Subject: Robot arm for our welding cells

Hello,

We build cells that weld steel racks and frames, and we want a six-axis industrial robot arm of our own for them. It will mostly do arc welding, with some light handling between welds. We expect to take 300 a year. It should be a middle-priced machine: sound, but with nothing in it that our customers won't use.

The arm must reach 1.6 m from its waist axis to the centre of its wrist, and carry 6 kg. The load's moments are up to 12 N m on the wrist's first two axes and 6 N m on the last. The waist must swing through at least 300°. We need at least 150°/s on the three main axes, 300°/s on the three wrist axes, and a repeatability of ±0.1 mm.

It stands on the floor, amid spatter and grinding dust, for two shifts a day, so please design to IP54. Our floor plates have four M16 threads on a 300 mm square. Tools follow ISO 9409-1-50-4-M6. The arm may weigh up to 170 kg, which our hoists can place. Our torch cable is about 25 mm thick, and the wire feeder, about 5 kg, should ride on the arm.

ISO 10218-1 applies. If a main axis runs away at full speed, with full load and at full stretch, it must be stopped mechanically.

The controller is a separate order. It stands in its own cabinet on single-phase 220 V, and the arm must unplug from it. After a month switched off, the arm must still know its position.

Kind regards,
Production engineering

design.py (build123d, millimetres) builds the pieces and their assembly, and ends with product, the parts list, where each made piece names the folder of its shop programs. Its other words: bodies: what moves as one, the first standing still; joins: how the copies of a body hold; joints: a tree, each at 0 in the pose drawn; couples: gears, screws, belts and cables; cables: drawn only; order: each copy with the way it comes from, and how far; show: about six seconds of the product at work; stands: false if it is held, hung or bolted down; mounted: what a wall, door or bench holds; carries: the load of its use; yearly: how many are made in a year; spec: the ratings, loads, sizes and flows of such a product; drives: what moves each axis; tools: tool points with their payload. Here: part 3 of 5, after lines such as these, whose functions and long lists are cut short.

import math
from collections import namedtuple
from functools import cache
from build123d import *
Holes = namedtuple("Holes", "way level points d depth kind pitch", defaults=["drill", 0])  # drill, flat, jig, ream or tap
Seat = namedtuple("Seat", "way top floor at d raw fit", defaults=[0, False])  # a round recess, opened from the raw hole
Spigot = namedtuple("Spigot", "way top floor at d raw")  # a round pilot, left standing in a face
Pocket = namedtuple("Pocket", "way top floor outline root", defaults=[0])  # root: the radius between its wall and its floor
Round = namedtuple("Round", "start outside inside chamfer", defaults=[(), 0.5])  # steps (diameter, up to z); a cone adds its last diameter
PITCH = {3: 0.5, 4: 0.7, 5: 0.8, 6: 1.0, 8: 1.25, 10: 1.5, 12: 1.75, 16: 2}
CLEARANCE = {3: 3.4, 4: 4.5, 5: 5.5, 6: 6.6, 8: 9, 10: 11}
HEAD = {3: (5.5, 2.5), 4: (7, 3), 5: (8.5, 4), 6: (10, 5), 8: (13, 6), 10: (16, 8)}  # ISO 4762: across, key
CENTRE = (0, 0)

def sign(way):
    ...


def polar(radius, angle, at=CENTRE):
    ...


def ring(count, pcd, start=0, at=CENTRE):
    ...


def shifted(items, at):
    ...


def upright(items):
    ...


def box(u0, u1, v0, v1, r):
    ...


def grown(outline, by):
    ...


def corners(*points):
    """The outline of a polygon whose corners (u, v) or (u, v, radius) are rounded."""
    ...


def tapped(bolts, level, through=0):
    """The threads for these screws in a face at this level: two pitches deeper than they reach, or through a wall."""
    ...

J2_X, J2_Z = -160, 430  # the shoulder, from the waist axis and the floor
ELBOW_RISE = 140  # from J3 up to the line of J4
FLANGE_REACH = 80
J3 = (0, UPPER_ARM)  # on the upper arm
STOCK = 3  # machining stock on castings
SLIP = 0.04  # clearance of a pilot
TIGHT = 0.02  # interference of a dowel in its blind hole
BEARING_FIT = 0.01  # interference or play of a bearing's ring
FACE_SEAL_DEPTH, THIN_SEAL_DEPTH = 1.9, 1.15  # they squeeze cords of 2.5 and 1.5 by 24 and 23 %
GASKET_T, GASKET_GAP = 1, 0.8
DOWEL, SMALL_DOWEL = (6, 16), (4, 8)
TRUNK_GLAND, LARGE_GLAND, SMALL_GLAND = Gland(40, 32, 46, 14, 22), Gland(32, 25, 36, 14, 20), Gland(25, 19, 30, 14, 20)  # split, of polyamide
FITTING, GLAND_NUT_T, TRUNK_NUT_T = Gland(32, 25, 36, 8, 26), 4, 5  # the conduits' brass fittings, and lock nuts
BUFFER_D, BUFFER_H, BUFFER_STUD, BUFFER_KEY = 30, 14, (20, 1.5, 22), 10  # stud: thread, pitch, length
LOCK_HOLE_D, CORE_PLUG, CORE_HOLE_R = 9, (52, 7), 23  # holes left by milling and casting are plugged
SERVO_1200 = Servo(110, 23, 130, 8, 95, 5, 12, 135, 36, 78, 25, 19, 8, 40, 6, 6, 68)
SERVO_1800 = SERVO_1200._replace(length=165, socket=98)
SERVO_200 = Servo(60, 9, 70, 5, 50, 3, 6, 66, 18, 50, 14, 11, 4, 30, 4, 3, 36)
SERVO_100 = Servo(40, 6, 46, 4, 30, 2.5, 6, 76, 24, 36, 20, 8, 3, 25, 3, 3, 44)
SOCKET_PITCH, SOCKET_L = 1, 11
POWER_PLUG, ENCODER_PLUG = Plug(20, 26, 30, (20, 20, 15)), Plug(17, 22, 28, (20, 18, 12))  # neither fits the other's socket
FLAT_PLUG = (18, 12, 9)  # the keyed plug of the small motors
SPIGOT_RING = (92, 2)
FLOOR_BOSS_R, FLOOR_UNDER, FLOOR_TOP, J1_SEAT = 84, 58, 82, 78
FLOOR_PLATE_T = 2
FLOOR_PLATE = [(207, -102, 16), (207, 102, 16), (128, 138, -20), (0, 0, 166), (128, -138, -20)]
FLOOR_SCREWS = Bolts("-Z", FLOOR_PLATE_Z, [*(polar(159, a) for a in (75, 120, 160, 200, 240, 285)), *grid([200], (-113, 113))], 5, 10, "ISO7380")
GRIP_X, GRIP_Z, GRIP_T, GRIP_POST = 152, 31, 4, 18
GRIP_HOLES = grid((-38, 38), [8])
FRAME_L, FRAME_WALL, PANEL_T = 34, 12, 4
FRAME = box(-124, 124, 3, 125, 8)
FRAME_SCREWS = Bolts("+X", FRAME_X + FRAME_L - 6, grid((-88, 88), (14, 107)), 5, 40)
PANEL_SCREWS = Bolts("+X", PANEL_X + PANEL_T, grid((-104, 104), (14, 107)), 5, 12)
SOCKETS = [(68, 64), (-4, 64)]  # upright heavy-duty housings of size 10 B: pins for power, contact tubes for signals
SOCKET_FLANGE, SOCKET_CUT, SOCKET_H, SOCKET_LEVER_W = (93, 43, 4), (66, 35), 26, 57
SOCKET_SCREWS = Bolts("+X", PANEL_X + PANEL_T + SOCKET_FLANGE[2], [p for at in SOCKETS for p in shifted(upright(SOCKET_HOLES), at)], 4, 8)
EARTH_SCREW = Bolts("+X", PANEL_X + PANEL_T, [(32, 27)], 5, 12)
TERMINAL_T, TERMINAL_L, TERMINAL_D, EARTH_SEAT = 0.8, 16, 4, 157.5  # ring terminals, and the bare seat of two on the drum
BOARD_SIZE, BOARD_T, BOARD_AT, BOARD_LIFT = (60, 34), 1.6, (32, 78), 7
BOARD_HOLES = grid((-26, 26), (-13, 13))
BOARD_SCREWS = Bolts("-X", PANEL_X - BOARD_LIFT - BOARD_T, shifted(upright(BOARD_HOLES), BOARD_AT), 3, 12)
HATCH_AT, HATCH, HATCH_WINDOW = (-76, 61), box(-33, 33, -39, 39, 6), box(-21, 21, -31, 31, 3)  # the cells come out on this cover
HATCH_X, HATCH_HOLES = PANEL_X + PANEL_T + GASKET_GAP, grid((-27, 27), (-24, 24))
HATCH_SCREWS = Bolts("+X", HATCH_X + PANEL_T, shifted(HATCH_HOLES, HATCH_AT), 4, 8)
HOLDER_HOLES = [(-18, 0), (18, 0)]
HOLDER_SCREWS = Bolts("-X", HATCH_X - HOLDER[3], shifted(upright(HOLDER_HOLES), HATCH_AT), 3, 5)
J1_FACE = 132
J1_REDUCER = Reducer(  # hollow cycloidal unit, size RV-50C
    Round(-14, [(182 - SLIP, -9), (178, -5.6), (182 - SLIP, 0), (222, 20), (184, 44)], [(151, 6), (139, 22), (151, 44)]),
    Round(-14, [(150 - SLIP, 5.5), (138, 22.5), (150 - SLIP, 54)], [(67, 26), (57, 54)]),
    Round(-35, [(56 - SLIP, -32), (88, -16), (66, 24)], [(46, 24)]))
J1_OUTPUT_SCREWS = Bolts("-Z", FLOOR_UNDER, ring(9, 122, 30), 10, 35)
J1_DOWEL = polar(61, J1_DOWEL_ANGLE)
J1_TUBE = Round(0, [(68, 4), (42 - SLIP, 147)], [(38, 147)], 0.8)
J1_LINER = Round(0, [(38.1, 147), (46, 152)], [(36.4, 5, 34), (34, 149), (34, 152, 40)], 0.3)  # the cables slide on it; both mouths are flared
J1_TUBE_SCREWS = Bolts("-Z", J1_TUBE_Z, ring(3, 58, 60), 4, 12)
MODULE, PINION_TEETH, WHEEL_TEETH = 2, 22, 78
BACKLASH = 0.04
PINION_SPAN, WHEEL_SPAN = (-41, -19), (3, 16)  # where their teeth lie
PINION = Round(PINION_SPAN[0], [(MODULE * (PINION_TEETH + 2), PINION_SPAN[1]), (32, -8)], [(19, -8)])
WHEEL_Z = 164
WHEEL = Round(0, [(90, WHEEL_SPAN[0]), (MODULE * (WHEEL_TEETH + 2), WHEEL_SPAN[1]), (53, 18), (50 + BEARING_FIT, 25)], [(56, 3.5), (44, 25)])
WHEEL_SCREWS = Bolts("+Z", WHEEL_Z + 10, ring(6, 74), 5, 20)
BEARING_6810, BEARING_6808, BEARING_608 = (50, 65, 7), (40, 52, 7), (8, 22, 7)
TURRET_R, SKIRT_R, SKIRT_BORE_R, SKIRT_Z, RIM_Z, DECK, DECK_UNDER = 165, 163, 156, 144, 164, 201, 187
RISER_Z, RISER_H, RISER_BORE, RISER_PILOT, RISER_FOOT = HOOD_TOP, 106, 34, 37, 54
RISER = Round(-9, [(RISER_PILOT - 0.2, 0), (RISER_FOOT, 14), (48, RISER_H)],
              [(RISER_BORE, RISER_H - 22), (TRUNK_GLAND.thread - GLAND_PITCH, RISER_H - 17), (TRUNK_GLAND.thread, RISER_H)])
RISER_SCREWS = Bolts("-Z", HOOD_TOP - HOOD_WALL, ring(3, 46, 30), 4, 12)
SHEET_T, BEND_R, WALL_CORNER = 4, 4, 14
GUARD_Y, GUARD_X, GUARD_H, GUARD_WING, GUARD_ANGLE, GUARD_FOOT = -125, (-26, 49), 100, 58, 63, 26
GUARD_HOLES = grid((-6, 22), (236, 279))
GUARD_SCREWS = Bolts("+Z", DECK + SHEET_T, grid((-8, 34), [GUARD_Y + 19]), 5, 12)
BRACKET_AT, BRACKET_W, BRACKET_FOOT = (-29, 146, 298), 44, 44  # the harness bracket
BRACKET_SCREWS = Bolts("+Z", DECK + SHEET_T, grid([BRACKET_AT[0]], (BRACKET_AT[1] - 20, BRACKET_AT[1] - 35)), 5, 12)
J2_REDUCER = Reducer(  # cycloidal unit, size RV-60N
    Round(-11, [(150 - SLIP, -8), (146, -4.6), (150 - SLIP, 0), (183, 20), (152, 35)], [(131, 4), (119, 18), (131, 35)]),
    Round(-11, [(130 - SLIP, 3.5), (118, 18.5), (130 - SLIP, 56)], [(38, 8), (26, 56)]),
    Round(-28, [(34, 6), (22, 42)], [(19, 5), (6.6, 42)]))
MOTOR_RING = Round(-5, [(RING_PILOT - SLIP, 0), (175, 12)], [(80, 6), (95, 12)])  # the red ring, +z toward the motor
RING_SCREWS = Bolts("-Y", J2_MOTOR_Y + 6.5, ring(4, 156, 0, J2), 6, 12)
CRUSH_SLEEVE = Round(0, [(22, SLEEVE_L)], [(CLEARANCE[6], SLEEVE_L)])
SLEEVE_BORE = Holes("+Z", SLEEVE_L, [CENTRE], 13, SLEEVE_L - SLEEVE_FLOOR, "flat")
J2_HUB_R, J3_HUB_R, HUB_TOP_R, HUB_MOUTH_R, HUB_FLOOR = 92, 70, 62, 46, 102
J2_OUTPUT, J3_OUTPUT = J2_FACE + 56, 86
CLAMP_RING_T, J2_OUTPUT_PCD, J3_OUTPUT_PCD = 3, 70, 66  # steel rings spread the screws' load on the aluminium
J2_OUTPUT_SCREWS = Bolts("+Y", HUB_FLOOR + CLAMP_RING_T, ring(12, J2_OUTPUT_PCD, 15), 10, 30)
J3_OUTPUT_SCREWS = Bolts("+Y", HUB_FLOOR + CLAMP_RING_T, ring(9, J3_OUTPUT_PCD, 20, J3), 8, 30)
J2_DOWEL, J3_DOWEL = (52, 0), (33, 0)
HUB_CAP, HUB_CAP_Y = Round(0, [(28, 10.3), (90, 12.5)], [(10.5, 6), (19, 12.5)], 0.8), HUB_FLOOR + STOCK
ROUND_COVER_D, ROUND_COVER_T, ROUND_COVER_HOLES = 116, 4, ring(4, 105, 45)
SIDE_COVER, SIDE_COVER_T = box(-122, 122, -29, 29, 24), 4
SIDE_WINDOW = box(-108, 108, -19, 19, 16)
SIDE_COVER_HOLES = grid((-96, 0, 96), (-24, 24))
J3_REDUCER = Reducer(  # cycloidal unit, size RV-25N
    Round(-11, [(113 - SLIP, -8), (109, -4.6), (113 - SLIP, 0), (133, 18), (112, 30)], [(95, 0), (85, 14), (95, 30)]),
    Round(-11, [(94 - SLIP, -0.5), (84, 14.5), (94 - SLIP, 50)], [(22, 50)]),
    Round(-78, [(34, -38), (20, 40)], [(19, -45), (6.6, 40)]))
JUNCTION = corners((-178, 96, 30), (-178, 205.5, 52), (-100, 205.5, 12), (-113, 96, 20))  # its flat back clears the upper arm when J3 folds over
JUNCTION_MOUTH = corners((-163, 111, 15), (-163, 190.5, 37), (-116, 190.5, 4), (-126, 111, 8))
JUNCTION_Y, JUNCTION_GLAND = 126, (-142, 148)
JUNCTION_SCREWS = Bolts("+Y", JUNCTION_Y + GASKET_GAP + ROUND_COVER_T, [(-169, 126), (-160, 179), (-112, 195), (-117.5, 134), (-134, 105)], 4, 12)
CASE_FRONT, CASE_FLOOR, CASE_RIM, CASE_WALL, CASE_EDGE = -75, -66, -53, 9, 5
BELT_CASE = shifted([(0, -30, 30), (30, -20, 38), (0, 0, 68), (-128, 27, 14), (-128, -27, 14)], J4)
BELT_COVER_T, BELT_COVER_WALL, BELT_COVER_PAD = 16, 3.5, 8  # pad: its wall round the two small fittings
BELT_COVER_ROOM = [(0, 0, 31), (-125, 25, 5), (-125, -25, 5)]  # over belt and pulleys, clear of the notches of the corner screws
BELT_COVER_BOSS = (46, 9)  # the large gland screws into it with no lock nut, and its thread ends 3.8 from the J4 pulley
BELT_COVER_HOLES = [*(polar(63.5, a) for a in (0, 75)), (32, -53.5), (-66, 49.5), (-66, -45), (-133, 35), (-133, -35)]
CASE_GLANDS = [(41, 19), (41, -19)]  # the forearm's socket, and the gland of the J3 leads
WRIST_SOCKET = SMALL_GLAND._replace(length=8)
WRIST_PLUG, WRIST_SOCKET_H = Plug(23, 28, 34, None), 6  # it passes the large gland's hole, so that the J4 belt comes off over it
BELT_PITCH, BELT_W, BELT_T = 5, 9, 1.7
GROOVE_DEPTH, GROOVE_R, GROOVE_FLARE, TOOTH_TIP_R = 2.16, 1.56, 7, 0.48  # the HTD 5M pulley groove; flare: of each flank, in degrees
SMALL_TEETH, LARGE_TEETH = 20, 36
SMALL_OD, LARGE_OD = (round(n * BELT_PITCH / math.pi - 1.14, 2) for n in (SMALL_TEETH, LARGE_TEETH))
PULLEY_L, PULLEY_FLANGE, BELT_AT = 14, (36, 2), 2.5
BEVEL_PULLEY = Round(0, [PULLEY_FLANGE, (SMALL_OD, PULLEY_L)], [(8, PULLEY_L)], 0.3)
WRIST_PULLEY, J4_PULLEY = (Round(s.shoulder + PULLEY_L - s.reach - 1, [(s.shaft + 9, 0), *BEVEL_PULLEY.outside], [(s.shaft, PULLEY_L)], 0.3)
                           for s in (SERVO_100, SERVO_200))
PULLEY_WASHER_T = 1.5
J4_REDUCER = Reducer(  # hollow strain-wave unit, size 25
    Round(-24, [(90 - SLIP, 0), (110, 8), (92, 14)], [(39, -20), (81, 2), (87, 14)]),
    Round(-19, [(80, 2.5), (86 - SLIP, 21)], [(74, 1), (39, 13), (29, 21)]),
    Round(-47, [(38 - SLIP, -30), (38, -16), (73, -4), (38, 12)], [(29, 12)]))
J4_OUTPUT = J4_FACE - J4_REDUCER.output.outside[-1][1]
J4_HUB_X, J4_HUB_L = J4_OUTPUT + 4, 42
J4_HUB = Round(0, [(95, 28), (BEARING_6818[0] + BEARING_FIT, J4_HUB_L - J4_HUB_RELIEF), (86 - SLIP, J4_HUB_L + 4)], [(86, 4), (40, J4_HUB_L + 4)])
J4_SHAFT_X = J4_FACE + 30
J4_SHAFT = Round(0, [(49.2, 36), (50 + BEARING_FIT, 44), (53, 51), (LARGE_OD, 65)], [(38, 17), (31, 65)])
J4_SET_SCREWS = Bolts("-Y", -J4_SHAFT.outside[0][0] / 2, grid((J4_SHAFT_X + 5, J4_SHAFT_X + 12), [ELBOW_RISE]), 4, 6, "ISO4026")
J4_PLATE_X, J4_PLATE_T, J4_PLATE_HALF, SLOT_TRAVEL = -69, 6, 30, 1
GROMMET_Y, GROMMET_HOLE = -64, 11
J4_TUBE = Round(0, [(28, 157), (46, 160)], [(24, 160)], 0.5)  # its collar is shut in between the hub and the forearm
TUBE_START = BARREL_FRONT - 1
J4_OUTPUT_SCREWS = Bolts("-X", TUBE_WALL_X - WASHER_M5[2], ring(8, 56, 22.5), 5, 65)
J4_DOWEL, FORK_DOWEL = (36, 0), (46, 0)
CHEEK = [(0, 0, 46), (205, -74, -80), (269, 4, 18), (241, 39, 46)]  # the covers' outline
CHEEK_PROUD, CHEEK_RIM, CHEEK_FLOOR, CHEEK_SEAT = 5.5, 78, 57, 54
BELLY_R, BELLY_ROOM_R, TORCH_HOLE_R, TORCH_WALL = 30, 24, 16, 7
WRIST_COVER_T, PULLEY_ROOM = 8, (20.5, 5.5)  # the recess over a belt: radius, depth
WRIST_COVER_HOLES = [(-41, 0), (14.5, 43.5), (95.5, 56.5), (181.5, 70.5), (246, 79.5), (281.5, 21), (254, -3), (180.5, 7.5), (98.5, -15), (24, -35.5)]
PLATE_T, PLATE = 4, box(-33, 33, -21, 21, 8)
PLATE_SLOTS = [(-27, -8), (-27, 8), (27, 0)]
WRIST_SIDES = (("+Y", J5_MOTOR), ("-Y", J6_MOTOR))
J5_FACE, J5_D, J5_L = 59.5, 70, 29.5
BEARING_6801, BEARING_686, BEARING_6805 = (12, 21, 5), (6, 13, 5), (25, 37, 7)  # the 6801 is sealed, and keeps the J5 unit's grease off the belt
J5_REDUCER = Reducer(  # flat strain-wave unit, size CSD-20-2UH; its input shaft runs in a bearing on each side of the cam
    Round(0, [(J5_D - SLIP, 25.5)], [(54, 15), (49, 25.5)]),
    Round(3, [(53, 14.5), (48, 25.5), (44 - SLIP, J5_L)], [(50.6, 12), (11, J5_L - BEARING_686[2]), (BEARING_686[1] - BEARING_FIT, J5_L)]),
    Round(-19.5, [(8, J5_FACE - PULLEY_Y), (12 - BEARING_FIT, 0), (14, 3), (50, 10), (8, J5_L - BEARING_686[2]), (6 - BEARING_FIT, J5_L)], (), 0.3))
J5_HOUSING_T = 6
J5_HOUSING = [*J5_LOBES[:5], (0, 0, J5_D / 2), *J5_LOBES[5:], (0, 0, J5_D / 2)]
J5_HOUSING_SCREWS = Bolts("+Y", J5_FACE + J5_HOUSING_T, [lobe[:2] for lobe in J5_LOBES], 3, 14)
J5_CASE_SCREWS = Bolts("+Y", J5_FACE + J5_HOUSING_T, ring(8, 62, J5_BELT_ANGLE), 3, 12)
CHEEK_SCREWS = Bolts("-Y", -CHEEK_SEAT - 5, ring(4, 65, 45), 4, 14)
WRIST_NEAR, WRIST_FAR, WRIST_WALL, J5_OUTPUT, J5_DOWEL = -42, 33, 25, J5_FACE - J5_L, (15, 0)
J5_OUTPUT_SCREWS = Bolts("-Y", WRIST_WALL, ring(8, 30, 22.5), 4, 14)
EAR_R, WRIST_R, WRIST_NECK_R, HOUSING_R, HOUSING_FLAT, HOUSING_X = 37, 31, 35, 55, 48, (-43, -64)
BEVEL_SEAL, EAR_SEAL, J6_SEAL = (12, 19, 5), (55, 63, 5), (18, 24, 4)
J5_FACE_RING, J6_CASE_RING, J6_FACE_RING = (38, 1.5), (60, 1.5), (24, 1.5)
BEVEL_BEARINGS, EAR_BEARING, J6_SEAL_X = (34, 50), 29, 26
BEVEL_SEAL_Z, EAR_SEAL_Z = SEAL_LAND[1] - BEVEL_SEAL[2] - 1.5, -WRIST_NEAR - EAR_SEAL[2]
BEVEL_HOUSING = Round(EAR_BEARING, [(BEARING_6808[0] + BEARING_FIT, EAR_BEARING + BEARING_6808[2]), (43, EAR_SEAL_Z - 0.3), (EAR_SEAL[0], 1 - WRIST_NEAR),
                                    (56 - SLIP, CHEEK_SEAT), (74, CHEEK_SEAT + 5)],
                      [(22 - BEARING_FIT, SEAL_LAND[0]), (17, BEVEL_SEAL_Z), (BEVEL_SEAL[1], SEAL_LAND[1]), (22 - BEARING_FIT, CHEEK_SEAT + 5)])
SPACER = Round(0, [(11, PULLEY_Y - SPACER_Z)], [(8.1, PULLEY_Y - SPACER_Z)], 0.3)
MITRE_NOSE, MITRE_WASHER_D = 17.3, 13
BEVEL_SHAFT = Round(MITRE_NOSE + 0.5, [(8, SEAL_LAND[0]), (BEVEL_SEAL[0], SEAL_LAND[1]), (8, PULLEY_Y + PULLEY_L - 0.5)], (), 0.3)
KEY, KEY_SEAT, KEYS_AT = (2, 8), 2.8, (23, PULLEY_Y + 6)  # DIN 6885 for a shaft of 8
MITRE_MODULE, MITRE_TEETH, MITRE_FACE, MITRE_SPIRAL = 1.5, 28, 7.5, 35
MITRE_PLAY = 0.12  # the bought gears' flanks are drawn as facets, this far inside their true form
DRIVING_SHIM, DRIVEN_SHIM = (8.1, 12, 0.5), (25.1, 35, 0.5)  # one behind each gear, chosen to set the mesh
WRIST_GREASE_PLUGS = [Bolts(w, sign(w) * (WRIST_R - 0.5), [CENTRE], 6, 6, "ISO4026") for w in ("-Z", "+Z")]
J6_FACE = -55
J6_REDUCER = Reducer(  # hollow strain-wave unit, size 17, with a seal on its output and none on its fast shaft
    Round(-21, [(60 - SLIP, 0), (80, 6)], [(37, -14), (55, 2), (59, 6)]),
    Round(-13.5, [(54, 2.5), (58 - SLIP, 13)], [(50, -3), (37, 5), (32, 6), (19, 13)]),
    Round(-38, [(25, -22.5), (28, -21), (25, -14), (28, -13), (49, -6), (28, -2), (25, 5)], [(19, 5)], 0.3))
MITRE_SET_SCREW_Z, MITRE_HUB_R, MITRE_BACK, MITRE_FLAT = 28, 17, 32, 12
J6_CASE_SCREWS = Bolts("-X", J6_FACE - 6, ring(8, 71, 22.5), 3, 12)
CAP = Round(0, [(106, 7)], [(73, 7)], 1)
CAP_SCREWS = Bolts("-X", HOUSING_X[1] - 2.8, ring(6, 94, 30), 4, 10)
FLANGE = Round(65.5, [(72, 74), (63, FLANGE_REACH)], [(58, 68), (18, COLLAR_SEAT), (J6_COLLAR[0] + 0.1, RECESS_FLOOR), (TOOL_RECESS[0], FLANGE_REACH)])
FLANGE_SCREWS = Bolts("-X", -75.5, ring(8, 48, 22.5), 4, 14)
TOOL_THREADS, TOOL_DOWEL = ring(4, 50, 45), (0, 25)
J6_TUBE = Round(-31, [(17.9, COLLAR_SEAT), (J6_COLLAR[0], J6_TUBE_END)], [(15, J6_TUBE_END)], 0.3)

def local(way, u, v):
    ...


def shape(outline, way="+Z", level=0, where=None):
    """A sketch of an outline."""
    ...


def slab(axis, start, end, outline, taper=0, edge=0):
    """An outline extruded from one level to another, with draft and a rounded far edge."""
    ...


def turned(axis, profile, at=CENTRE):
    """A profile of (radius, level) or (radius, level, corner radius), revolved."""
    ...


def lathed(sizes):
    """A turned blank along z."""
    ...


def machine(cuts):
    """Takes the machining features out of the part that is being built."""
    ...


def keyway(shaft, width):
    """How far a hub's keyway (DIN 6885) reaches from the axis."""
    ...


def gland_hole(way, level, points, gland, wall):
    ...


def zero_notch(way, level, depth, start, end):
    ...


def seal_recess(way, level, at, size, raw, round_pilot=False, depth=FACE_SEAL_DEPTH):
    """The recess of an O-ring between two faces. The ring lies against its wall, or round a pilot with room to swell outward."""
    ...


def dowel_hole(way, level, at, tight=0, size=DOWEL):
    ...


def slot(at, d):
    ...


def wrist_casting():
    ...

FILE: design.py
@cache
def wrist_room():
    """The two bores as cast"""
    with BuildPart() as part:
        add(turned("Y", [(0, WRIST_NEAR - 30), (20, WRIST_NEAR - 30), (20, WRIST_WALL - STOCK, 4), (0, WRIST_WALL - STOCK)]))
        add(turned("X", [(0, 0), (19, 0), (19, J6_FACE + 19), (27, J6_FACE + 19, 3), (27, HOUSING_X[1] - 30), (0, HOUSING_X[1] - 30)]))
    return part.part


WRIST_CUTS = [
    Seat("+Y", WRIST_FAR + 3, WRIST_FAR, CENTRE, 78),
    Seat("+Y", WRIST_FAR, J5_OUTPUT, CENTRE, 44, 0, True),
    Pocket("+Y", HOUSING_FLAT + STOCK, HOUSING_FLAT, box(HOUSING_X[1] - 8, HOUSING_X[0] + 3, -42, 42, 10.5)),
    Holes("+Y", J5_OUTPUT, J5_OUTPUT_SCREWS.points, CLEARANCE[4], J5_OUTPUT - WRIST_WALL + 1),
    Holes("+Y", J5_OUTPUT, [CENTRE], 11, 1, "flat"),
    Holes("+Y", J5_OUTPUT, [J5_DOWEL], SMALL_DOWEL[0] - TIGHT, J5_OUTPUT - WRIST_WALL + 1, "ream"),
    zero_notch("+Y", HOUSING_FLAT, 1.5, (HOUSING_X[1] - 2, 0), (HOUSING_X[1] + 13, 0)),
    Seat("-Y", WRIST_NEAR - 3, WRIST_NEAR, CENTRE, 78),
    Seat("-Y", WRIST_NEAR, -EAR_SEAL_Z, CENTRE, EAR_SEAL[1], 0, True),
    Seat("-Y", -EAR_SEAL_Z, -EAR_BEARING - BEARING_6808[2], CENTRE, EAR_SEAL[0] + 3),
    Seat("-Y", -EAR_BEARING - BEARING_6808[2], -EAR_BEARING, CENTRE, BEARING_6808[1] + BEARING_FIT, 0, True),
    Seat("-Y", -EAR_BEARING, WRIST_WALL, CENTRE, 47),
    Pocket("-Y", -HOUSING_FLAT - STOCK, -HOUSING_FLAT, box(HOUSING_X[1] - 8, HOUSING_X[0] + 3, -42, 42, 10.5)),
    Seat("-X", HOUSING_X[1] - 3.3, HOUSING_X[1], CENTRE, 114),
    Seat("-X", HOUSING_X[1], J6_FACE, CENTRE, 81),
    seal_recess("-X", J6_FACE, CENTRE, J6_CASE_RING, 0, True, THIN_SEAL_DEPTH),
    Seat("-X", J6_FACE + THIN_SEAL_DEPTH, J6_FACE + 22, CENTRE, J6_CASE_RING[0], 0, True),
    Seat("-X", J6_FACE + 22, -4, CENTRE, 46),
    tapped(J6_CASE_SCREWS, J6_FACE),
    tapped(CAP_SCREWS, HOUSING_X[1]),
    Seat("+X", WRIST_R + 1, J6_SEAL_X + J6_SEAL[2], CENTRE, 30),
    Seat("+X", J6_SEAL_X + J6_SEAL[2], J6_SEAL_X, CENTRE, J6_SEAL[1], 0, True),
    Holes("+X", J6_SEAL_X, [CENTRE], 19, 8),
]
WRIST_JIG_CUTS = [tapped(plug, sign(plug.way) * WRIST_R, 8) for plug in WRIST_GREASE_PLUGS]


def make_wrist_body():
    with BuildPart() as part:
        add(wrist_casting())
        add(wrist_room(), mode=Mode.SUBTRACT)
        machine(WRIST_CUTS + WRIST_JIG_CUTS)
    return part.part


# ---------------------------------------------------------------- covers, plates and gaskets
# A flat piece: its outline, its windows, and its round holes as (points, diameter).
Flat = namedtuple("Flat", "outline windows holes thickness")
ROUND_OUTLINE = [(0, 0, ROUND_COVER_D / 2)]
FLOOR_SHEET = Flat(FLOOR_PLATE, [], [(FLOOR_SCREWS.points, CLEARANCE[5])], FLOOR_PLATE_T)
FLOOR_GASKET = FLOOR_SHEET._replace(windows=[grown(FLOOR_PLATE, -14)], thickness=GASKET_T)
SOCKET_WINDOW = box(-SOCKET_CUT[1] / 2, SOCKET_CUT[1] / 2, -SOCKET_CUT[0] / 2, SOCKET_CUT[0] / 2, 2)
PANEL = Flat(grown(FRAME, -1), [*(shifted(SOCKET_WINDOW, at) for at in SOCKETS), shifted(HATCH_WINDOW, HATCH_AT)], [(PANEL_SCREWS.points, CLEARANCE[5])], PANEL_T)
BATTERY_COVER = Flat(HATCH, [], [(HATCH_HOLES, CLEARANCE[4])], PANEL_T)
BATTERY_GASKET = BATTERY_COVER._replace(windows=[HATCH_WINDOW], thickness=GASKET_T)
ROUND_COVER = Flat(ROUND_OUTLINE, [], [(ROUND_COVER_HOLES, CLEARANCE[4])], ROUND_COVER_T)
MOTOR_PLATE = Flat(PLATE, [slot(at, CLEARANCE[4]) for at in PLATE_SLOTS], [([CENTRE], SERVO_100.spigot + 0.3)], PLATE_T)
J4_PLATE = Flat(box(-J4_PLATE_HALF - 1, J4_PLATE_HALF + 1, -J4_PLATE_HALF, J4_PLATE_HALF, 6), [], [([CENTRE], 40)], J4_PLATE_T)
PULLEY_WASHER = Flat([(0, 0, PULLEY_FLANGE[0] / 2)], [], [([CENTRE], CLEARANCE[3])], PULLEY_WASHER_T)
MITRE_WASHER = PULLEY_WASHER._replace(outline=[(0, 0, MITRE_WASHER_D / 2)])
GRIP_PLATE = Flat(box(-47, 47, -23, 23, 8), [], [([CENTRE], TRUNK_GLAND.thread + 0.5), (GRIP_HOLES, CLEARANCE[5])], GRIP_T)
PINION_WASHER = Flat([(0, 0, 14)], [], [([CENTRE], CLEARANCE[6])], 3)
BOX_GASKET_WINDOW = corners((-111, 22), (-80, 22), (-80, 16), (80, 16), (80, 22), (111, 22), (111, 99), (80, 99), (80, 112), (-80, 112), (-80, 99), (-111, 99))
BOX_GASKET = Flat(box(-118, 118, 6, 118, 8), [BOX_GASKET_WINDOW], [(PANEL_SCREWS.points + FRAME_SCREWS.points, CLEARANCE[5])], GASKET_T)
ROUND_GASKET = Flat(ROUND_OUTLINE, [[(0, 0, HUB_MOUTH_R + 1)]], [(ROUND_COVER_HOLES, CLEARANCE[4])], GASKET_T)
JUNCTION_COVER = Flat(grown(JUNCTION, -3), [], [(JUNCTION_SCREWS.points, CLEARANCE[4])], ROUND_COVER_T)
JUNCTION_GASKET = JUNCTION_COVER._replace(windows=[JUNCTION_MOUTH], thickness=GASKET_T)
J2_CLAMP_RING, J3_CLAMP_RING = (Flat([(0, 0, (pcd + d) / 2 + CLAMP_RING_T)], [[(0, 0, (pcd - d) / 2 - CLAMP_RING_T)]], [(ring(n, pcd, 180 / n), d)], CLAMP_RING_T)
                                for pcd, bolts in ((J2_OUTPUT_PCD, J2_OUTPUT_SCREWS), (J3_OUTPUT_PCD, J3_OUTPUT_SCREWS))
                                for n, d in [(len(bolts.points), CLEARANCE[bolts.d])])
SIDE_GASKET = Flat(SIDE_COVER, [SIDE_WINDOW], [(SIDE_COVER_HOLES, CLEARANCE[4])], GASKET_T)
BELT_GASKET = Flat(shifted(BELT_CASE, (0, -ELBOW_RISE)), [shifted(grown(BELT_CASE, -CASE_WALL), (0, -ELBOW_RISE))], [(BELT_COVER_HOLES, CLEARANCE[4])], GASKET_T)
WRIST_GASKET = Flat(grown(CHEEK, 1), [grown(CHEEK, -8)], [(WRIST_COVER_HOLES, CLEARANCE[4])], GASKET_T)


def flat(sizes, cuts=()):
    with BuildPart() as part:
        extrude(shape(sizes.outline), sizes.thickness)
        for window in sizes.windows:
            extrude(shape(window), sizes.thickness, mode=Mode.SUBTRACT)
        for points, d in sizes.holes:
            with Locations(*points):
                Hole(d / 2)
        machine(cuts)
    return part.part


def threads(points, d, thickness):
    return Holes("+Z", thickness, points, d, thickness + 2 * PITCH[d], "tap", PITCH[d])


PANEL_CUTS = [threads(b.points, b.d, PANEL_T) for b in (SOCKET_SCREWS, EARTH_SCREW, BOARD_SCREWS, HATCH_SCREWS)]
BATTERY_COVER_CUTS = [threads(upright(HOLDER_HOLES), HOLDER_SCREWS.d, PANEL_T)]
ROUND_COVER_CUTS = [gland_hole("+Z", ROUND_COVER_T, [CENTRE], FITTING, ROUND_COVER_T)]
JUNCTION_COVER_CUTS = [gland_hole("+Z", ROUND_COVER_T, [JUNCTION_GLAND], FITTING, ROUND_COVER_T)]
MOTOR_PLATE_CUTS = [threads(ring(4, SERVO_100.pcd, 45), 4, PLATE_T)]
J4_PLATE_CUTS = [threads(ring(4, SERVO_200.pcd, 45), 5, J4_PLATE_T),
                 Holes("-X", -J4_PLATE_HALF - 1, [(0, J4_PLATE_T / 2)], 3, 8, "tap", PITCH[3])]


def make_floor_plate():
    return flat(FLOOR_SHEET)


def make_floor_gasket():
    return flat(FLOOR_GASKET)


def make_battery_cover():
    return flat(BATTERY_COVER, BATTERY_COVER_CUTS)


def make_battery_gasket():
    return flat(BATTERY_GASKET)


def make_panel():
    return flat(PANEL, PANEL_CUTS)


def make_round_cover():
    return flat(ROUND_COVER, ROUND_COVER_CUTS)


def make_junction_cover():
    return flat(JUNCTION_COVER, JUNCTION_COVER_CUTS)


def make_junction_gasket():
    return flat(JUNCTION_GASKET)


def make_j2_clamp_ring():
    return flat(J2_CLAMP_RING)


def make_j3_clamp_ring():
    return flat(J3_CLAMP_RING)


def make_motor_plate():
    return flat(MOTOR_PLATE, MOTOR_PLATE_CUTS)


def make_j4_motor_plate():
    return flat(J4_PLATE, J4_PLATE_CUTS)


def make_pulley_washer():
    return flat(PULLEY_WASHER)


def make_mitre_washer():
    return flat(MITRE_WASHER)


def make_grip_plate():
    return flat(GRIP_PLATE)


def make_box_gasket():
    return flat(BOX_GASKET)


def make_round_gasket():
    return flat(ROUND_GASKET)


def make_side_gasket():
    return flat(SIDE_GASKET)


def make_belt_gasket():
    return flat(BELT_GASKET)


def make_wrist_gasket():
    return flat(WRIST_GASKET)


def make_battery_board():
    return flat(Flat(box(-BOARD_SIZE[0] / 2, BOARD_SIZE[0] / 2, -BOARD_SIZE[1] / 2, BOARD_SIZE[1] / 2, 0), [], [(BOARD_HOLES, 3.2)], BOARD_T))


def notches(outline, points, top, floor):
    """The seats of M4 screw heads, open to the nearest edge."""
    rim = shape(outline).wire()
    return [Pocket("+Z", top, floor, [(*p, 4.25), (*tuple(rim.closest_points(Vertex(*p, 0))[0])[:2], 4.25)]) for p in points]


# A milled cover: it lies on z = 0, and its upper edge is rounded. Its plate is thicker by what a boss stands proud.
Cover = namedtuple("Cover", "outline thickness edge cuts boss", defaults=[(0, 0)])
SIDE_LID = Cover(SIDE_COVER, SIDE_COVER_T, 2, [
    Holes("+Z", SIDE_COVER_T, SIDE_COVER_HOLES, 8.5, 2, "flat"), Holes("+Z", SIDE_COVER_T - 2, SIDE_COVER_HOLES, CLEARANCE[4], SIDE_COVER_T)])
BELT_LID = Cover(BELT_GASKET.outline, BELT_COVER_T, 4, [
    Pocket("-Z", 0, BELT_COVER_T - BELT_COVER_PAD, BELT_GASKET.windows[0]),
    Pocket("-Z", BELT_COVER_T - BELT_COVER_PAD, BELT_COVER_T - BELT_COVER_WALL, BELT_COVER_ROOM),
    *notches(BELT_GASKET.outline, BELT_COVER_HOLES, BELT_COVER_T, BELT_COVER_T - 4.5),
    Holes("+Z", BELT_COVER_T - 4.5, BELT_COVER_HOLES, CLEARANCE[4], BELT_COVER_T - 4),
    gland_hole("+Z", BELT_COVER_T + BELT_COVER_BOSS[1], [CENTRE], LARGE_GLAND, BELT_COVER_WALL + BELT_COVER_BOSS[1]),
    gland_hole("+Z", BELT_COVER_T, CASE_GLANDS, SMALL_GLAND, BELT_COVER_PAD)], BELT_COVER_BOSS)


def wrist_lid(way):
    """The cover of one cheek; the far one is the near one mirrored, but for the recess over its belt."""
    outline, holes = [(*local(way, u, v), r) for u, v, r in CHEEK[::-sign(way)]], [local(way, *p) for p in WRIST_COVER_HOLES]
    r, depth = PULLEY_ROOM
    recess = Pocket("-Z", 0, depth, [(0, 0, r), (*local(way, *dict(WRIST_SIDES)[way]), r)])
    return Cover(outline, WRIST_COVER_T, 3, [recess, *notches(outline, holes, WRIST_COVER_T, 2), Holes("+Z", 2, holes, CLEARANCE[4], 3)])


def cover(sizes):
    with BuildPart() as part:
        extrude(shape(sizes.outline), sizes.thickness)
        fillet(part.faces().sort_by(Axis.Z)[-1].edges(), sizes.edge)
        d, height = sizes.boss
        if height:
            extrude(shape([(0, 0, d / 2)], "+Z", sizes.thickness), height)
            chamfer(part.faces().sort_by(Axis.Z)[-1].edges(), 0.5)
        machine(sizes.cuts)
    return part.part


def make_side_cover():
    return cover(SIDE_LID)


def make_belt_cover():
    return cover(BELT_LID)


def make_near_wrist_cover():
    return cover(wrist_lid("-Y"))


def make_far_wrist_cover():
    return cover(wrist_lid("+Y"))


J5_HOUSING_CUTS = [
    Spigot("+Z", J5_HOUSING_T + 2, J5_HOUSING_T, CENTRE, J5_REDUCER.case.inside[0][0] - SLIP, 90),
    Seat("+Z", J5_HOUSING_T + 2, J5_HOUSING_T - BEARING_6801[2], CENTRE, BEARING_6801[1] - BEARING_FIT, 0, True),
    Seat("+Z", J5_HOUSING_T - BEARING_6801[2], -0.2, CENTRE, 18),
    Holes("+Z", J5_HOUSING_T, J5_HOUSING_SCREWS.points + J5_CASE_SCREWS.points, CLEARANCE[3], J5_HOUSING_T + 0.2),
]


def make_j5_input_housing():
    """It holds the J5 reducer in the far cheek, and carries the bearing beside the pulley."""
    with BuildPart() as part:
        extrude(shape(J5_HOUSING), J5_HOUSING_T + 2)
        machine(J5_HOUSING_CUTS)
    return part.part


def upright_with_foot(u0, u1, height, foot_u0, foot_u1, foot):
    """Bent sheet: a wall behind y = 0 that stands on z = 0, and its foot toward +y."""
    outer = BEND_R + SHEET_T
    with BuildPart() as part:
        add(slab("X", foot_u0, foot_u1, corners((0, outer + 2), (0, 0, outer), (foot, 0), (foot, SHEET_T), (SHEET_T, SHEET_T, BEND_R), (SHEET_T, outer + 2))))
        add(slab("Y", 0, SHEET_T, corners((u0, outer + 1), (u1, outer + 1), (u1, height, WALL_CORNER), (u0, height, *([WALL_CORNER] if u0 == foot_u0 else [])))))
    return part.part


GUARD_FOOT_X = (GUARD_X[0] + 8, GUARD_X[1] - 4)


def make_guard():
    """The wall that shields the J2 leads, with a wing that turns in toward the column."""
    outer, hub = BEND_R + SHEET_T, (GUARD_X[0], BEND_R + SHEET_T)
    a, b = polar(outer, 270 - GUARD_ANGLE, hub), polar(BEND_R, 270 - GUARD_ANGLE, hub)
    with BuildPart() as part:
        add(upright_with_foot(*GUARD_X, GUARD_H, *GUARD_FOOT_X, GUARD_FOOT))
        with BuildSketch(Plane.XY.offset(outer + 1)):
            with BuildLine():
                CenterArc(hub, outer, 270, -GUARD_ANGLE)
                Polyline(a, polar(GUARD_WING, 180 - GUARD_ANGLE, a), polar(GUARD_WING, 180 - GUARD_ANGLE, b), b)
                CenterArc(hub, BEND_R, 270, -GUARD_ANGLE)
                Line((hub[0], 0), (hub[0], SHEET_T))
            make_face()
        extrude(amount=GUARD_H - outer - 1)
        machine([Holes("-Y", 0, shifted(GUARD_HOLES, (0, -DECK)), 9, SHEET_T + 1),
                 Holes("+Z", SHEET_T, shifted(GUARD_SCREWS.points, (0, -GUARD_Y)), CLEARANCE[5], SHEET_T + 1)])
    return part.part


BRACKET_H = BRACKET_AT[2] - DECK
BRACKET_HOLES = [(0, BRACKET_AT[1] - y) for _, y in BRACKET_SCREWS.points]
BRACKET_EYE = FITTING.thread + 0.5


def make_harness_bracket():
    half = BRACKET_W / 2
    with BuildPart() as part:
        add(upright_with_foot(-half, half, BRACKET_H + half, -half, half, BRACKET_FOOT))
        machine([Holes("-Y", 0, [(0, BRACKET_H)], BRACKET_EYE, SHEET_T + 1), Holes("+Z", SHEET_T, BRACKET_HOLES, CLEARANCE[5], SHEET_T + 1)])
    return part.part


# ---------------------------------------------------------------- turned pieces, along z
def round_piece(sizes, cuts=()):
    with BuildPart() as part:
        add(lathed(sizes))
        machine(cuts)
    return part.part


def hub_keyway(sizes, width):
    bore = sizes.inside[0][0]
    return slab("Z", sizes.start, sizes.outside[-1][1], box(0, keyway(bore, width), -width / 2, width / 2, 0))


def spur_teeth(teeth, low, high):
    """The gaps between involute teeth of 20 degrees; one tooth points along +x."""
    pitch_r = MODULE * teeth / 2
    base_r, root_r, tip_r = pitch_r * math.cos(math.radians(20)), pitch_r - 1.25 * MODULE, pitch_r + MODULE
    involute = lambda r: math.degrees(math.tan(math.acos(min(1, base_r / r))) - math.acos(min(1, base_r / r)))
    half = lambda r: 90 / teeth - math.degrees(BACKLASH / 2 / pitch_r) + involute(pitch_r) - involute(r)
    first = max(base_r, root_r + 0.3 * MODULE)
    flank = [(root_r, half(first) + math.degrees(0.25 * MODULE / root_r)), *((r, half(r)) for r in (first + (tip_r - first) * k / 4 for k in range(5)))]
    with BuildSketch(Plane.XY.offset(low)) as sketch:
        with BuildLine():
            for a in (360 * k / teeth for k in range(teeth)):
                Spline(*[polar(r, a - h) for r, h in flank])
                Line(polar(tip_r, a - flank[-1][1]), polar(tip_r, a + flank[-1][1]))
                Spline(*[polar(r, a + h) for r, h in flank])
                Line(polar(root_r, a + flank[0][1]), polar(root_r, a + 360 / teeth - flank[0][1]))
        make_face()
    with BuildPart() as gaps:
        extrude(shape([(0, 0, tip_r + 2)], "+Z", low), high - low)
        extrude(sketch.sketch, high - low, dir=(0, 0, 1), mode=Mode.SUBTRACT)
    return gaps.part


def make_j1_pinion():
    with BuildPart() as part:
        add(lathed(PINION))
        add(spur_teeth(PINION_TEETH, *PINION_SPAN), mode=Mode.SUBTRACT)
        add(hub_keyway(PINION, SERVO_1200.key), mode=Mode.SUBTRACT)
    return part.part


WHEEL_CUTS = [Holes("+Z", WHEEL_SPAN[1], WHEEL_SCREWS.points, 9.5, 6, "flat"), Holes("+Z", 10, WHEEL_SCREWS.points, CLEARANCE[5], 11)]


def make_j1_wheel():
    with BuildPart() as part:
        add(lathed(WHEEL))
        add(spur_teeth(WHEEL_TEETH, *WHEEL_SPAN), mode=Mode.SUBTRACT)
        machine(WHEEL_CUTS)
    return part.part


J1_TUBE_CUTS = [Holes("-Z", 0, J1_TUBE_SCREWS.points, CLEARANCE[4], 5)]
RISER_CUTS = [tapped(RISER_SCREWS._replace(level=RISER_SCREWS.level - RISER_Z), 0)]
RING_HOLES = shifted(RING_SCREWS.points, (-J2_X, -J2_Z))
MOTOR_RING_CUTS = [Holes("+Z", 12, RING_HOLES, 11, 6.5, "flat"), Holes("+Z", 5.5, RING_HOLES, CLEARANCE[6], 6),
                   threads(ring(4, SERVO_1800.pcd, 45), 8, 12)]
BEVEL_HOUSING_CUTS = [Holes("+Z", CHEEK_SEAT + 5, CHEEK_SCREWS.points, CLEARANCE[4], 6)]
BEVEL_SHAFT_CUTS = [*(Holes(way, end, [CENTRE], 3, 7.5, "tap", PITCH[3]) for way, end in (("+Z", BEVEL_SHAFT.outside[-1][1]), ("-Z", BEVEL_SHAFT.start))),
                    *(Pocket("+X", 4, KEY_SEAT, [(0, z - (KEY[1] - KEY[0]) / 2, KEY[0] / 2), (0, z + (KEY[1] - KEY[0]) / 2, KEY[0] / 2)]) for z in KEYS_AT)]
CAP_CUTS = [*(Pocket("+Z", 7, -0.3, box(*sorted((side * HOUSING_FLAT, side * (HOUSING_FLAT + 14))), -40, 40, 6.5)) for side in (-1, 1)),
            Holes("+Z", 7, CAP_SCREWS.points, 8, 4.2, "flat"), Holes("+Z", 2.8, CAP_SCREWS.points, CLEARANCE[4], 4),
            zero_notch("+Z", 7, 1, (36, 0), (41, 0))]
FLANGE_CUTS = [Holes("+Z", FLANGE_REACH, FLANGE_SCREWS.points, 7.5, FLANGE_REACH + FLANGE_SCREWS.level, "flat"),
               Holes("+Z", -FLANGE_SCREWS.level, FLANGE_SCREWS.points, CLEARANCE[4], 8),
               Holes("+Z", FLANGE_REACH, TOOL_THREADS, 6, 14, "tap", PITCH[6]), Holes("+Z", FLANGE_REACH, [TOOL_DOWEL], DOWEL[0], 7, "ream"),
               Holes("+Z", FLANGE_REACH - 7, [TOOL_DOWEL], SMALL_DOWEL[0] - TIGHT, 6, "ream"), zero_notch("+Z", FLANGE.outside[0][1], 1, (34.5, 0), (38, 0))]

J4_SHAFT_CUTS = [Holes("-X", J4_SET_SCREWS.level, [(0, x - J4_SHAFT_X) for x, _ in J4_SET_SCREWS.points], 4, 7.5, "tap", PITCH[4])]
J4_HUB_CUTS = [Holes("+Z", J4_HUB_L + 4, J4_OUTPUT_SCREWS.points, CLEARANCE[5], J4_HUB_L + 1), Holes("+Z", J4_HUB_L + 4, [J4_DOWEL], DOWEL[0], J4_HUB_L + 1, "ream")]


def make_pinion_washer():
    return flat(PINION_WASHER)


def make_j1_tube():
    return round_piece(J1_TUBE, J1_TUBE_CUTS)


def make_j1_liner():
    return round_piece(J1_LINER)


def make_motor_ring():
    return round_piece(MOTOR_RING, MOTOR_RING_CUTS)


def make_j4_hub():
    return round_piece(J4_HUB, J4_HUB_CUTS)


def make_j4_tube():
    return round_piece(J4_TUBE)


def make_j6_tube():
    return round_piece(J6_TUBE)


def make_bevel_housing():
    return round_piece(BEVEL_HOUSING, BEVEL_HOUSING_CUTS)


def make_bevel_shaft():
    return round_piece(BEVEL_SHAFT, BEVEL_SHAFT_CUTS)


def make_spacer():
    return round_piece(SPACER)


def make_crush_sleeve():
    return round_piece(CRUSH_SLEEVE, [SLEEVE_BORE])


def make_j1_riser():
    return round_piece(RISER, RISER_CUTS)


def make_hub_cap():
    return round_piece(HUB_CAP)


def make_wrist_cap():
    return round_piece(CAP, CAP_CUTS)


def make_tool_flange():
    return round_piece(FLANGE, FLANGE_CUTS)


def pulley_outline(teeth, outside):
    """The rim of an HTD pulley: at each pitch a rounded tip, a round root between flared flanks, another tip and a land. A land lies on +x."""
    root, tip = outside / 2 - GROOVE_DEPTH + GROOVE_R, outside / 2 - TOOTH_TIP_R
    spread = GROOVE_FLARE + math.degrees(math.asin((GROOVE_R + TOOTH_TIP_R - root * math.sin(math.radians(GROOVE_FLARE))) / tip))
    return [circle for k in range(teeth) for a in [360 * (k + 0.5) / teeth] for circle in (
        (*polar(tip, a - spread), TOOTH_TIP_R), (*polar(root, a), -GROOVE_R), (*polar(tip, a + spread), TOOTH_TIP_R), (0, 0, outside / 2))]


def belt_grooves(teeth, outside, low, high):
    with BuildPart() as gaps:
        extrude(shape([(0, 0, outside / 2 + 1)], "+Z", low), high - low)
        extrude(shape(pulley_outline(teeth, outside), "+Z", low), high - low, mode=Mode.SUBTRACT)
    return gaps.part


def pulley(sizes, key):
    with BuildPart() as part:
        add(lathed(sizes))
        add(belt_grooves(SMALL_TEETH, SMALL_OD, PULLEY_FLANGE[1], PULLEY_L), mode=Mode.SUBTRACT)
        add(hub_keyway(sizes, key), mode=Mode.SUBTRACT)
    return part.part


def make_wrist_pulley():
    return pulley(WRIST_PULLEY, SERVO_100.key)


def make_bevel_pulley():
    return pulley(BEVEL_PULLEY, KEY[0])


def make_j4_pulley():
    return pulley(J4_PULLEY, SERVO_200.key)


def make_j4_shaft():
    with BuildPart() as part:
        add(lathed(J4_SHAFT))
        add(belt_grooves(LARGE_TEETH, LARGE_OD, J4_SHAFT.outside[-2][1], J4_SHAFT.outside[-1][1]), mode=Mode.SUBTRACT)
        machine(J4_SHAFT_CUTS)
    return part.part


# ---------------------------------------------------------------- bought units
def servo_section(s):
    h, c = s.side / 2, s.side / 2 - s.bevel
    return corners((h, -c), (h, c), (c, h), (-c, h), (-h, c), (-h, -c), (-c, -h), (c, -h))


def servo_grooves(s):
    return [slab("Z", s.flange, s.length, [(*at, HEAD[s.screw][0] / 2 + 1)]) for at in ring(4, s.pcd, 45)]


def socket(plug, level, z):
    return slab("X", level - 2, level + SOCKET_L, [(0, z, plug.thread / 2)])


def make_servo_frame(s):
    h, large = s.side / 2, s.side > 100
    spigot = [(s.spigot - SLIP, -3.8), (SPIGOT_RING[0], -1.1), (s.spigot - SLIP, 0)] if large else [(s.spigot - SLIP, 0)]
    with BuildPart() as part:
        add(slab("Z", 0, s.flange, box(-h, h, -h, h, s.bevel / 3)))
        add(slab("Z", s.flange, s.length - s.brake, servo_section(s)))
        add(servo_grooves(s), mode=Mode.SUBTRACT)
        add(lathed(Round(-s.pilot, spigot, (), 0.3)))
        add(socket(POWER_PLUG, h, s.socket) if large else slab("X", h, h + FLAT_PLUG[2], box(-FLAT_PLUG[0] / 2, FLAT_PLUG[0] / 2, s.socket - FLAT_PLUG[1] / 2, s.socket + FLAT_PLUG[1] / 2, 2)))
        add(lathed(Round(-s.pilot, [(1.3 * s.shaft + 0.1, s.flange), (0.82 * s.side, s.length - s.brake)], (), 0)), mode=Mode.SUBTRACT)
        machine([Holes("+Z", s.flange, ring(4, s.pcd, 45), CLEARANCE[s.screw], s.flange + 1)])
    return part.part


def make_servo_stator(s):
    end = s.length - s.brake - 3
    return round_piece(Round(s.flange + 3, [(0.82 * s.side, end)], [(0.46 * s.side + 1, end)], 1))


def make_servo_rotor(s):
    neck, shaft_end = 1.3 * s.shaft, s.flange + 5
    with BuildPart() as part:
        add(lathed(Round(-s.reach, [(s.shaft, -s.shoulder), (neck, shaft_end), (0.46 * s.side, s.length - s.brake - 5), (neck, s.length + s.cap / 2)], (), 0.3)))
        add(slab("X", 0, keyway(s.shaft, s.key) - 0.2, box(-s.key / 2, s.key / 2, 1.5 - s.reach, -s.shoulder - s.reach / 5, 1)))
        machine([servo_end_thread(s)])
    return part.part


def servo_end_thread(s):
    return Holes("-Z", -s.reach, [CENTRE], s.end_screw, 2.5 * s.end_screw + 1, "tap", PITCH[s.end_screw])


def make_servo_brake(s):
    with BuildPart() as part:
        add(slab("Z", s.length - s.brake, s.length, servo_section(s), 0, s.side / 60))
        add(servo_grooves(s), mode=Mode.SUBTRACT)
        add(slab("Z", 0, s.length, [(0, 0, (1.3 * s.shaft + 0.1) / 2)]), mode=Mode.SUBTRACT)
    return part.part


def make_servo_encoder(s):
    with BuildPart() as part:
        add(slab("Z", s.length, s.length + s.cap, [(0, 0, s.cap_d / 2)], 0, s.cap / 8))
        if s.side > 100:
            add(socket(ENCODER_PLUG, s.cap_d / 2, s.length + s.cap / 2))
        add(slab("Z", s.length, s.length + s.cap / 2 + 1, [(0, 0, 0.65 * s.shaft + 1)]), mode=Mode.SUBTRACT)
    return part.part


def make_plug(size):
    """A keyed angle plug with its coupling nut; the lead leaves toward +x."""
    z, length, d = size.outlet
    with BuildPart() as part:
        add(lathed(Round(0, [(size.d, 11), (size.d - 4, size.height)], (), 1.5)))
        add(slab("X", 0, length, [(0, z, d / 2)], 0, 1))
        add(slab("Z", 0, SOCKET_L - 2, [(0, 0, size.thread / 2)]), mode=Mode.SUBTRACT)
    return part.part


def unit_holes(bolts, at=CENTRE):
    """A ring of screws, about the axis of the unit that they hold."""
    return [local(bolts.way, *p) for p in shifted(bolts.points, (-at[0], -at[1]))]


def make_reducer_case(reducer, bolts, at=CENTRE):
    return round_piece(reducer.case, [Holes("+Z", 30, unit_holes(bolts, at), CLEARANCE[bolts.d], 40)])


def output_holes(reducer, bolts, face, at, dowel, size=DOWEL):
    end, tight = reducer.output.outside[-1][1], 0 if reducer in (J1_REDUCER, J5_REDUCER, J6_REDUCER) else TIGHT
    return [tapped(bolts, face)._replace(way="+Z", level=end, points=unit_holes(bolts, at)), dowel_hole("+Z", end, dowel, tight, size)]


J1_OUTPUT_CUTS = output_holes(J1_REDUCER, J1_OUTPUT_SCREWS, J1_SEAT, CENTRE, local("-Z", *J1_DOWEL))
J1_INPUT_CUTS = [tapped(WHEEL_SCREWS, WHEEL_Z)._replace(way="-Z", level=J1_FACE - WHEEL_Z)]
J2_OUTPUT_CUTS = output_holes(J2_REDUCER, J2_OUTPUT_SCREWS, J2_OUTPUT, CENTRE, J2_DOWEL)
J3_OUTPUT_CUTS = output_holes(J3_REDUCER, J3_OUTPUT_SCREWS, J3_OUTPUT, J3, J3_DOWEL)
J4_OUTPUT_CUTS = output_holes(J4_REDUCER, J4_OUTPUT_SCREWS, J4_OUTPUT - TUBE_START, CENTRE, J4_DOWEL)
J5_CASE_CUTS = [tapped(J5_CASE_SCREWS, J5_FACE)._replace(way="-Z", level=0)]
J5_OUTPUT_CUTS = output_holes(J5_REDUCER, J5_OUTPUT_SCREWS, J5_OUTPUT, CENTRE, J5_DOWEL, SMALL_DOWEL)
J5_INPUT_CUTS = [servo_end_thread(SERVO_100)._replace(level=J5_REDUCER.input.start)]
J6_OUTPUT_CUTS = output_holes(J6_REDUCER, FLANGE_SCREWS, J6_FACE - 13, CENTRE, TOOL_DOWEL, SMALL_DOWEL)


def make_input_gear(reducer):
    """The keyed input gear of a cycloidal reducer."""
    with BuildPart() as part:
        add(lathed(reducer.input))
        add(slab("Z", reducer.input.start, reducer.input.inside[0][1], box(0, keyway(19, 6), -3, 3, 0)), mode=Mode.SUBTRACT)
    return part.part


def make_j4_wave_generator():
    r, end = J4_SET_SCREWS.level + J4_SET_SCREWS.length, J4_REDUCER.input.start
    with BuildPart() as part:
        add(lathed(J4_REDUCER.input))
        add(slab("X", r, r - 1, box(-6, 6, end + 2, end + 15, 0)), mode=Mode.SUBTRACT)
    return part.part


def make_j5_wave_generator():
    with BuildPart() as part:
        add(lathed(J5_REDUCER.input))
        add(Pos(0, 0, J5_FACE - KEYS_AT[1]) * make_key())
        machine(J5_INPUT_CUTS)
    return part.part


def make_j6_wave_generator():
    """Its hub has a flat under each set screw of the driven gear."""
    z = J6_FACE + MITRE_SET_SCREW_Z
    with BuildPart() as part:
        add(lathed(J6_REDUCER.input))
        add([Rot(0, 0, 180 / MITRE_TEETH) * slab(way, MITRE_FLAT, MITRE_FLAT + 1, box(-5, 5, z - 3, z + 3, 0)) for way in ("+X", "+Y")], mode=Mode.SUBTRACT)
    return part.part


def mitre_gear(hub, bore, hand):
    """A spiral mitre gear whose cone has its tip at the origin; hub: the profile behind its teeth."""
    r, slant = MITRE_MODULE * MITRE_TEETH / 2, math.sqrt(0.5)
    toe = 1 - MITRE_FACE * slant / r
    heel = lambda h: (r + h * MITRE_MODULE * slant, r - h * MITRE_MODULE * slant)
    width = lambda h: math.pi * MITRE_MODULE / 4 - MITRE_PLAY - h * MITRE_MODULE * (math.tan(math.radians(20)) + 0.06 * h)
    twist = lambda f: hand * math.degrees(math.tan(math.radians(MITRE_SPIRAL)) / slant * math.log(f))
    heights = (-1.5, -0.6, 0, 0.5, 1)
    section = [(heel(h)[0], side * width(h), heel(h)[1]) for side in (-1, 1) for h in heights[::-side]]
    root = heel(-1.25)
    with BuildPart() as tooth:
        loft([Rot(0, 0, twist(f)) * Face(Wire.make_polygon([Vector(p) * f for p in section])) for f in (toe + 0.003, (toe + 1) / 2, 0.997)])
    with BuildPart() as part:
        add(turned("Z", [(bore / 2, MITRE_NOSE), (heel(-2)[0] * toe, MITRE_NOSE), (root[0] * toe, root[1] * toe), root, heel(-2.5), *hub, (bore / 2, hub[-1][1])]))
        add([Rot(0, 0, 360 * k / MITRE_TEETH) * tooth.part for k in range(MITRE_TEETH)])
    return part.part


def make_driving_mitre():
    with BuildPart() as part:
        add(mitre_gear([(9, 24), (9, 28.5), (7, 28.5), (7, BEVEL_BEARINGS[0] - DRIVING_SHIM[2])], 8, 1))
        add(slab("Z", 10, BEVEL_BEARINGS[0], box(0, keyway(8, KEY[0]), -KEY[0] / 2, KEY[0] / 2, 0)), mode=Mode.SUBTRACT)
    return part.part


MITRE_CUTS = [Holes(way, MITRE_HUB_R, [(0, MITRE_SET_SCREW_Z)], 3, 6, "tap", PITCH[3]) for way in ("+X", "+Y")]


def make_driven_mitre():
    with BuildPart() as part:
        add(mitre_gear([(MITRE_HUB_R, 24), (MITRE_HUB_R, MITRE_BACK)], J6_REDUCER.input.outside[0][0], -1))
        machine(MITRE_CUTS)
    return part.part


def make_washer(size):
    bore, outside, thickness = size
    return flat(Flat([(0, 0, outside / 2)], [], [([CENTRE], bore)], thickness))


def make_key():
    half = (KEY[1] - KEY[0]) / 2
    return slab("X", KEY_SEAT, KEY_SEAT + KEY[0], [(0, -half, KEY[0] / 2), (0, half, KEY[0] / 2)])


def make_belt(span, far_od):
    """A toothed belt round a small pulley at x = span and another at the origin."""
    inside = [(0, 0, far_od / 2), (span, 0, SMALL_OD / 2)]
    return flat(Flat(grown(inside, BELT_T), [inside], [], BELT_W))


def make_bearing_ring(size, outer):
    """The balls of the 6810, which alone hold its floating ring at J1 along the axis, are drawn as a rib on the inner ring"""
    bore, outside, width = size
    land, balls, play = bore + 0.32 * (outside - bore), bore + 0.6 * (outside - bore), 0.1 * outer
    rib = [(land + play, 0.3 * width - play / 2), (balls + play, 0.7 * width + play / 2)] if size == BEARING_6810 else []
    track = [*rib, (land + play, width)]
    return round_piece(Round(0, [(outside, width)], track, 0.3) if outer else Round(0, track, [(bore, width)], 0.3))


def make_seal(size):
    bore, outside, width = size
    return turned("Z", [(bore / 2 - 0.2, 0.5), (bore / 2 + 1, 0), (outside / 2, 0), (outside / 2, width), (outside / 2 - 1, width),
                        (outside / 2 - 1, 1.2), (bore / 2 + 1.2, 1.2), (bore / 2 + 1, width - 1), (bore / 2 - 0.2, width - 1.5)])


def make_o_ring(bore, cord):
    with BuildPart() as part:
        Torus((bore + cord) / 2, cord / 2)
    return part.part


def make_gland(size):
    """A cable gland or conduit fitting, its thread toward -z. A gland's rubber insert has a hole for each cable, and is drawn as one bore"""
    thread, bore, flats, length, height = size
    with BuildPart() as part:
        add(lathed(Round(-length, [(thread, 0)])))
        with BuildSketch():
            RegularPolygon(flats / 2, 6, major_radius=False)
        extrude(amount=5)
        add(slab("Z", 5, height, [(0, 0, flats / 2 - 1)], 0, 2.5))
        Hole(bore / 2)
    return part.part


def make_wrist_socket():
    with BuildPart() as part:
        add(lathed(Round(-WRIST_SOCKET.length, [(WRIST_SOCKET.thread, 0), (WRIST_PLUG.thread, WRIST_SOCKET_H + SOCKET_L - 2)], (), 0)))
        with BuildSketch():
            RegularPolygon(WRIST_SOCKET.flats / 2, 6, major_radius=False)
        extrude(amount=WRIST_SOCKET_H - 2)
    return part.part


def make_wrist_plug():
    with BuildPart() as part:
        add(lathed(Round(0, [(WRIST_PLUG.d, 14), (WRIST_PLUG.d - 4, WRIST_PLUG.height)], (), 1)))
        add(slab("Z", 0, SOCKET_L - 2, [(0, 0, WRIST_PLUG.thread / 2)]), mode=Mode.SUBTRACT)
    return part.part


def make_nut(thread, flats, height):
    with BuildPart() as part:
        with BuildSketch():
            RegularPolygon(flats / 2, 6, major_radius=False)
        extrude(amount=height)
        Hole(thread / 2)
    return part.part


def barbs(r, length, bite=0.4):
    """The outside of a soft plug from z = 0 down: two barbs that stand into the hole's wall."""
    return [(r, 0), *((r + out, -length * f) for out, f in ((0, 0.25), (bite, 0.25), (0, 0.6), (bite, 0.6), (-0.3, 1)))]


def make_lead_grommet():
    r, bore_r, length = GROMMET_HOLE / 2, 3.5, 8
    return turned("Z", [(bore_r, 2), (r + 2, 2, 0.8), (r + 2, 0), *barbs(r, length), (bore_r, -length)])


def make_torch_grommet():
    """A lip on each side of the wall, and a membrane that is pierced when a tool's line is drawn in."""
    r, wall = TORCH_HOLE_R + 0.3, TORCH_WALL
    return turned("Z", [(0, 2), (r + 2, 2, 0.8), (r + 2, 0), (r, 0), (r, -wall), (r + 1, -wall), (r - 1, -wall - 2), (r - 5, -wall - 2), (r - 5, 0.5), (0, 0.5)])


def make_blanking_plug(d=10, length=6):
    return turned("Z", [(0, 0), *barbs(d / 2, length), (0, -length)])


def make_core_plug():
    """A ribbed cup that lies flush in its seat."""
    r, length = CORE_PLUG[0] / 2, CORE_PLUG[1]
    return turned("Z", [(0, 0), *barbs(r, length, 0.8), (r - 4, -length), (r - 4, -2.5), (0, -2.5)])


def make_ring_terminal():
    """The wire leaves toward +x."""
    with BuildPart() as part:
        add(flat(Flat([(0, 0, 5), (9, 0, 1.5)], [], [([CENTRE], 5.3)], TERMINAL_T)))
        add(slab("X", TERMINAL_L / 2, TERMINAL_L, [(0, TERMINAL_D / 2 + 0.1, TERMINAL_D / 2)]))
    return part.part


def make_buffer():
    """The tyre is bonded to the pin's head, and is drawn in one with it"""
    thread, _, length = BUFFER_STUD
    with BuildPart() as part:
        add(slab("Z", 0, BUFFER_H, [(0, 0, BUFFER_D / 2)], 0, 1.5))
        add(lathed(Round(-length, [(thread, 0)], (), 0)))
        with BuildSketch(Plane.XY.offset(BUFFER_H)):
            RegularPolygon(BUFFER_KEY / 2, 6, major_radius=False)
        extrude(amount=-7, mode=Mode.SUBTRACT)
    return part.part
